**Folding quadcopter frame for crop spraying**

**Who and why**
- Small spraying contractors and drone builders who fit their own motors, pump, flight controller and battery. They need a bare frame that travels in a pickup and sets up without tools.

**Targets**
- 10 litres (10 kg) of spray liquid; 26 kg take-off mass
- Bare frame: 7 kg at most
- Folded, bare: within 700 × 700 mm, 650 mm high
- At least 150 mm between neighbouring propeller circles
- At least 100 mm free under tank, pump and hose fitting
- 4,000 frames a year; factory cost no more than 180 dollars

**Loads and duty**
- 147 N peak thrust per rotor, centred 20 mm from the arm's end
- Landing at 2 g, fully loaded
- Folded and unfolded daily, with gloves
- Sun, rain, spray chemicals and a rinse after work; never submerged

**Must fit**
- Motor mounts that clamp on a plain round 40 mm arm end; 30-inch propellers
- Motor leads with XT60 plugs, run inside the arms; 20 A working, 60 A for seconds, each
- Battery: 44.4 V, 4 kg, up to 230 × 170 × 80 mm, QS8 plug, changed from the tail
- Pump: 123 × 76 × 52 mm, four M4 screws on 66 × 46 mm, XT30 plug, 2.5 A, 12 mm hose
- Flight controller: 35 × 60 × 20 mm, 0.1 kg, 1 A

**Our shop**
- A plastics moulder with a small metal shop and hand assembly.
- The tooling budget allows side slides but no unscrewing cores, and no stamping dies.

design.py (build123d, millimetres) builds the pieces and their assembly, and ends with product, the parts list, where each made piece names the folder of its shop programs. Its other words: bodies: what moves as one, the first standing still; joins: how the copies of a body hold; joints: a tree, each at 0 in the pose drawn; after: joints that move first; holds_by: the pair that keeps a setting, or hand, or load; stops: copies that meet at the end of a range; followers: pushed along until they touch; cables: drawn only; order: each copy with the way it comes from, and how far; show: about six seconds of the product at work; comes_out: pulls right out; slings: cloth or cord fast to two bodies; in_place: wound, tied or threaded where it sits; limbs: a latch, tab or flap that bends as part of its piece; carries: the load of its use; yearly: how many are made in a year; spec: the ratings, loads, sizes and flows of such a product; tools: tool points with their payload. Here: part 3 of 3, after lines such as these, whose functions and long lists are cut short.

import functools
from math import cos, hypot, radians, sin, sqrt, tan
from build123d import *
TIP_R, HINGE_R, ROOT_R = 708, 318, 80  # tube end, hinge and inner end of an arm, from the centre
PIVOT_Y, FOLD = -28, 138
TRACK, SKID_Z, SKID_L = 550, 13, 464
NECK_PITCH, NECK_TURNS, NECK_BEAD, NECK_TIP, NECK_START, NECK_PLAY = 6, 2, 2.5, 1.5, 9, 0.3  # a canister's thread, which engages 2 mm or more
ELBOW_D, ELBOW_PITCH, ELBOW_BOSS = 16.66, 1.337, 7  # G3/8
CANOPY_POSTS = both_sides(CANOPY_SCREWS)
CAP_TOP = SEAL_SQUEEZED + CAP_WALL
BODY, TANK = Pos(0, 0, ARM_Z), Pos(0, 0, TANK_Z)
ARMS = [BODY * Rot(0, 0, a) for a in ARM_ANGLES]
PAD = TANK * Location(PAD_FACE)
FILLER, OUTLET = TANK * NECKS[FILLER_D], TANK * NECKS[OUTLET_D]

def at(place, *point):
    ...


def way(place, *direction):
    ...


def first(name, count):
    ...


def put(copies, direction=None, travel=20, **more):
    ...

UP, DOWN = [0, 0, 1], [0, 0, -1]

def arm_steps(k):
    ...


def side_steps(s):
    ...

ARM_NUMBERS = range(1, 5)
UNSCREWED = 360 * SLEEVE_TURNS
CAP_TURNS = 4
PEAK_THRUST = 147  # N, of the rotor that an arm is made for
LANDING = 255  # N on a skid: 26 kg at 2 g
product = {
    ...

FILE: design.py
    "order": [
        put("Centre body-1"),
        put(first("Canopy insert", len(CANOPY_POSTS)) + first("Bay insert", 6), UP, 70),
        put(first("Mount insert", 16), DOWN, 12),
        put("Deck plug-1", UP, 50),
        put("Power board-1", UP, 70),
        put(first("Spacer", 4), UP, 70),
        put("Controller plate-1", UP, 50),
        put(first("Controller plate screw", 4), UP, 50),
        put("Inlet gasket-1", UP, 40),
        put("Battery inlet-1", UP, 80),
        put(first("Inlet screw", 2), UP, 50),
        *(step for k in range(4) for step in arm_steps(k)),
        put(first("Leg mount", 4), DOWN),
        put(first("Mount screw", 16), DOWN, 50),
        *(step for s in range(2) for step in side_steps(s)),
        {"group": "tank", "steps": [
            put("Tank-1"),
            put(first("Tank insert", 7), UP, 40),
            put(first("Pump insert", 4), DOWN, 30),
            put(first("Pad nut", 6), way(PAD, 0, 0, 1)),
            put("Pip plug-1", [0, 1, 0]),
            put("Filler neck-1", UP),
            put("Outlet neck-1", DOWN),
            put("Tail pad-1", way(PAD, 0, 0, 1)),
            put(first("Pad screw", 6), way(PAD, 0, 0, 1)),
            put("Battery plate-1", UP, 40),
            put(first("Plate screw", 3), UP, 40),
            put(first("Accessory washer", 4), UP),
            put(first("Accessory screw", 4), UP),
            {"group": "outlet", "steps": [put("Outlet cap-1"), put("Outlet seal-1", UP), put("Outlet elbow-1", DOWN)]},
            put("@outlet", DOWN, CAP_TURNS * NECK_PITCH + 2, lead=NECK_PITCH, at=at(OUTLET)),
            {"group": "filler", "steps": [put("Filler cap-1"), put("Filler seal-1", DOWN)]},
            put("@filler", UP, CAP_TURNS * NECK_PITCH + 2, lead=NECK_PITCH, at=at(FILLER)),
            {"put": ["Cap tether-1"], "in_place": "opened"},  # its ring is stretched over the cap, and the breather shuts its eye in
            put("Breather-1", UP),
        ]},
        put("@tank", DOWN, 400),
        put(first("Tank washer", 4), DOWN, 40),
        put(first("Tank bolt", 4), DOWN, 50),
        put("Canopy gasket-1", UP, 30),
        put("Canopy-1", UP, 60),
        put(first("Canopy screw", len(CANOPY_POSTS)), UP),
    ],
    "show": [
        {"move": {f"lock {n}": UNSCREWED for n in ARM_NUMBERS}, "seconds": 1.2},
        {"move": {f"fold {n}": FOLD for n in ARM_NUMBERS}, "seconds": 1.7},
        {"move": {f"fold {n}": 0 for n in ARM_NUMBERS}, "seconds": 1.7},
        {"move": {"filler": 360 * CAP_TURNS, **{f"lock {n}": 0 for n in ARM_NUMBERS}}, "seconds": 1.2},
        {"move": {"filler": 0}, "seconds": 0.7},
    ],
    "tools": [{"on": "Tank-1", "at": at(TANK), "payload_kg": 10}],
    "carries": [{"on": ["Tank-1"], "newtons": 100}, {"on": ["Battery plate-1"], "newtons": 40}],
    "spec": {
        "grams": 6000,
        "volts": 44.4,
        "loads": [  # the same on every arm, and on both skids
            {"on": "Carbon tube-1", "newtons": PEAK_THRUST, "way": UP, "at": at(ARMS[0], TIP_R - 20, 0, 0)},
            {"on": "Skid-1", "newtons": LANDING, "way": UP, "at": [TRACK / 2, 0, SKID_Z]},
        ],
        "flows": [{"of": "water", "bar": 0.02, "in": at(FILLER, 0, 0, -10), "out": at(OUTLET, 28, 0, CAP_TOP + ELBOW_BOSS + 18), "bore": 8}],
    },
}
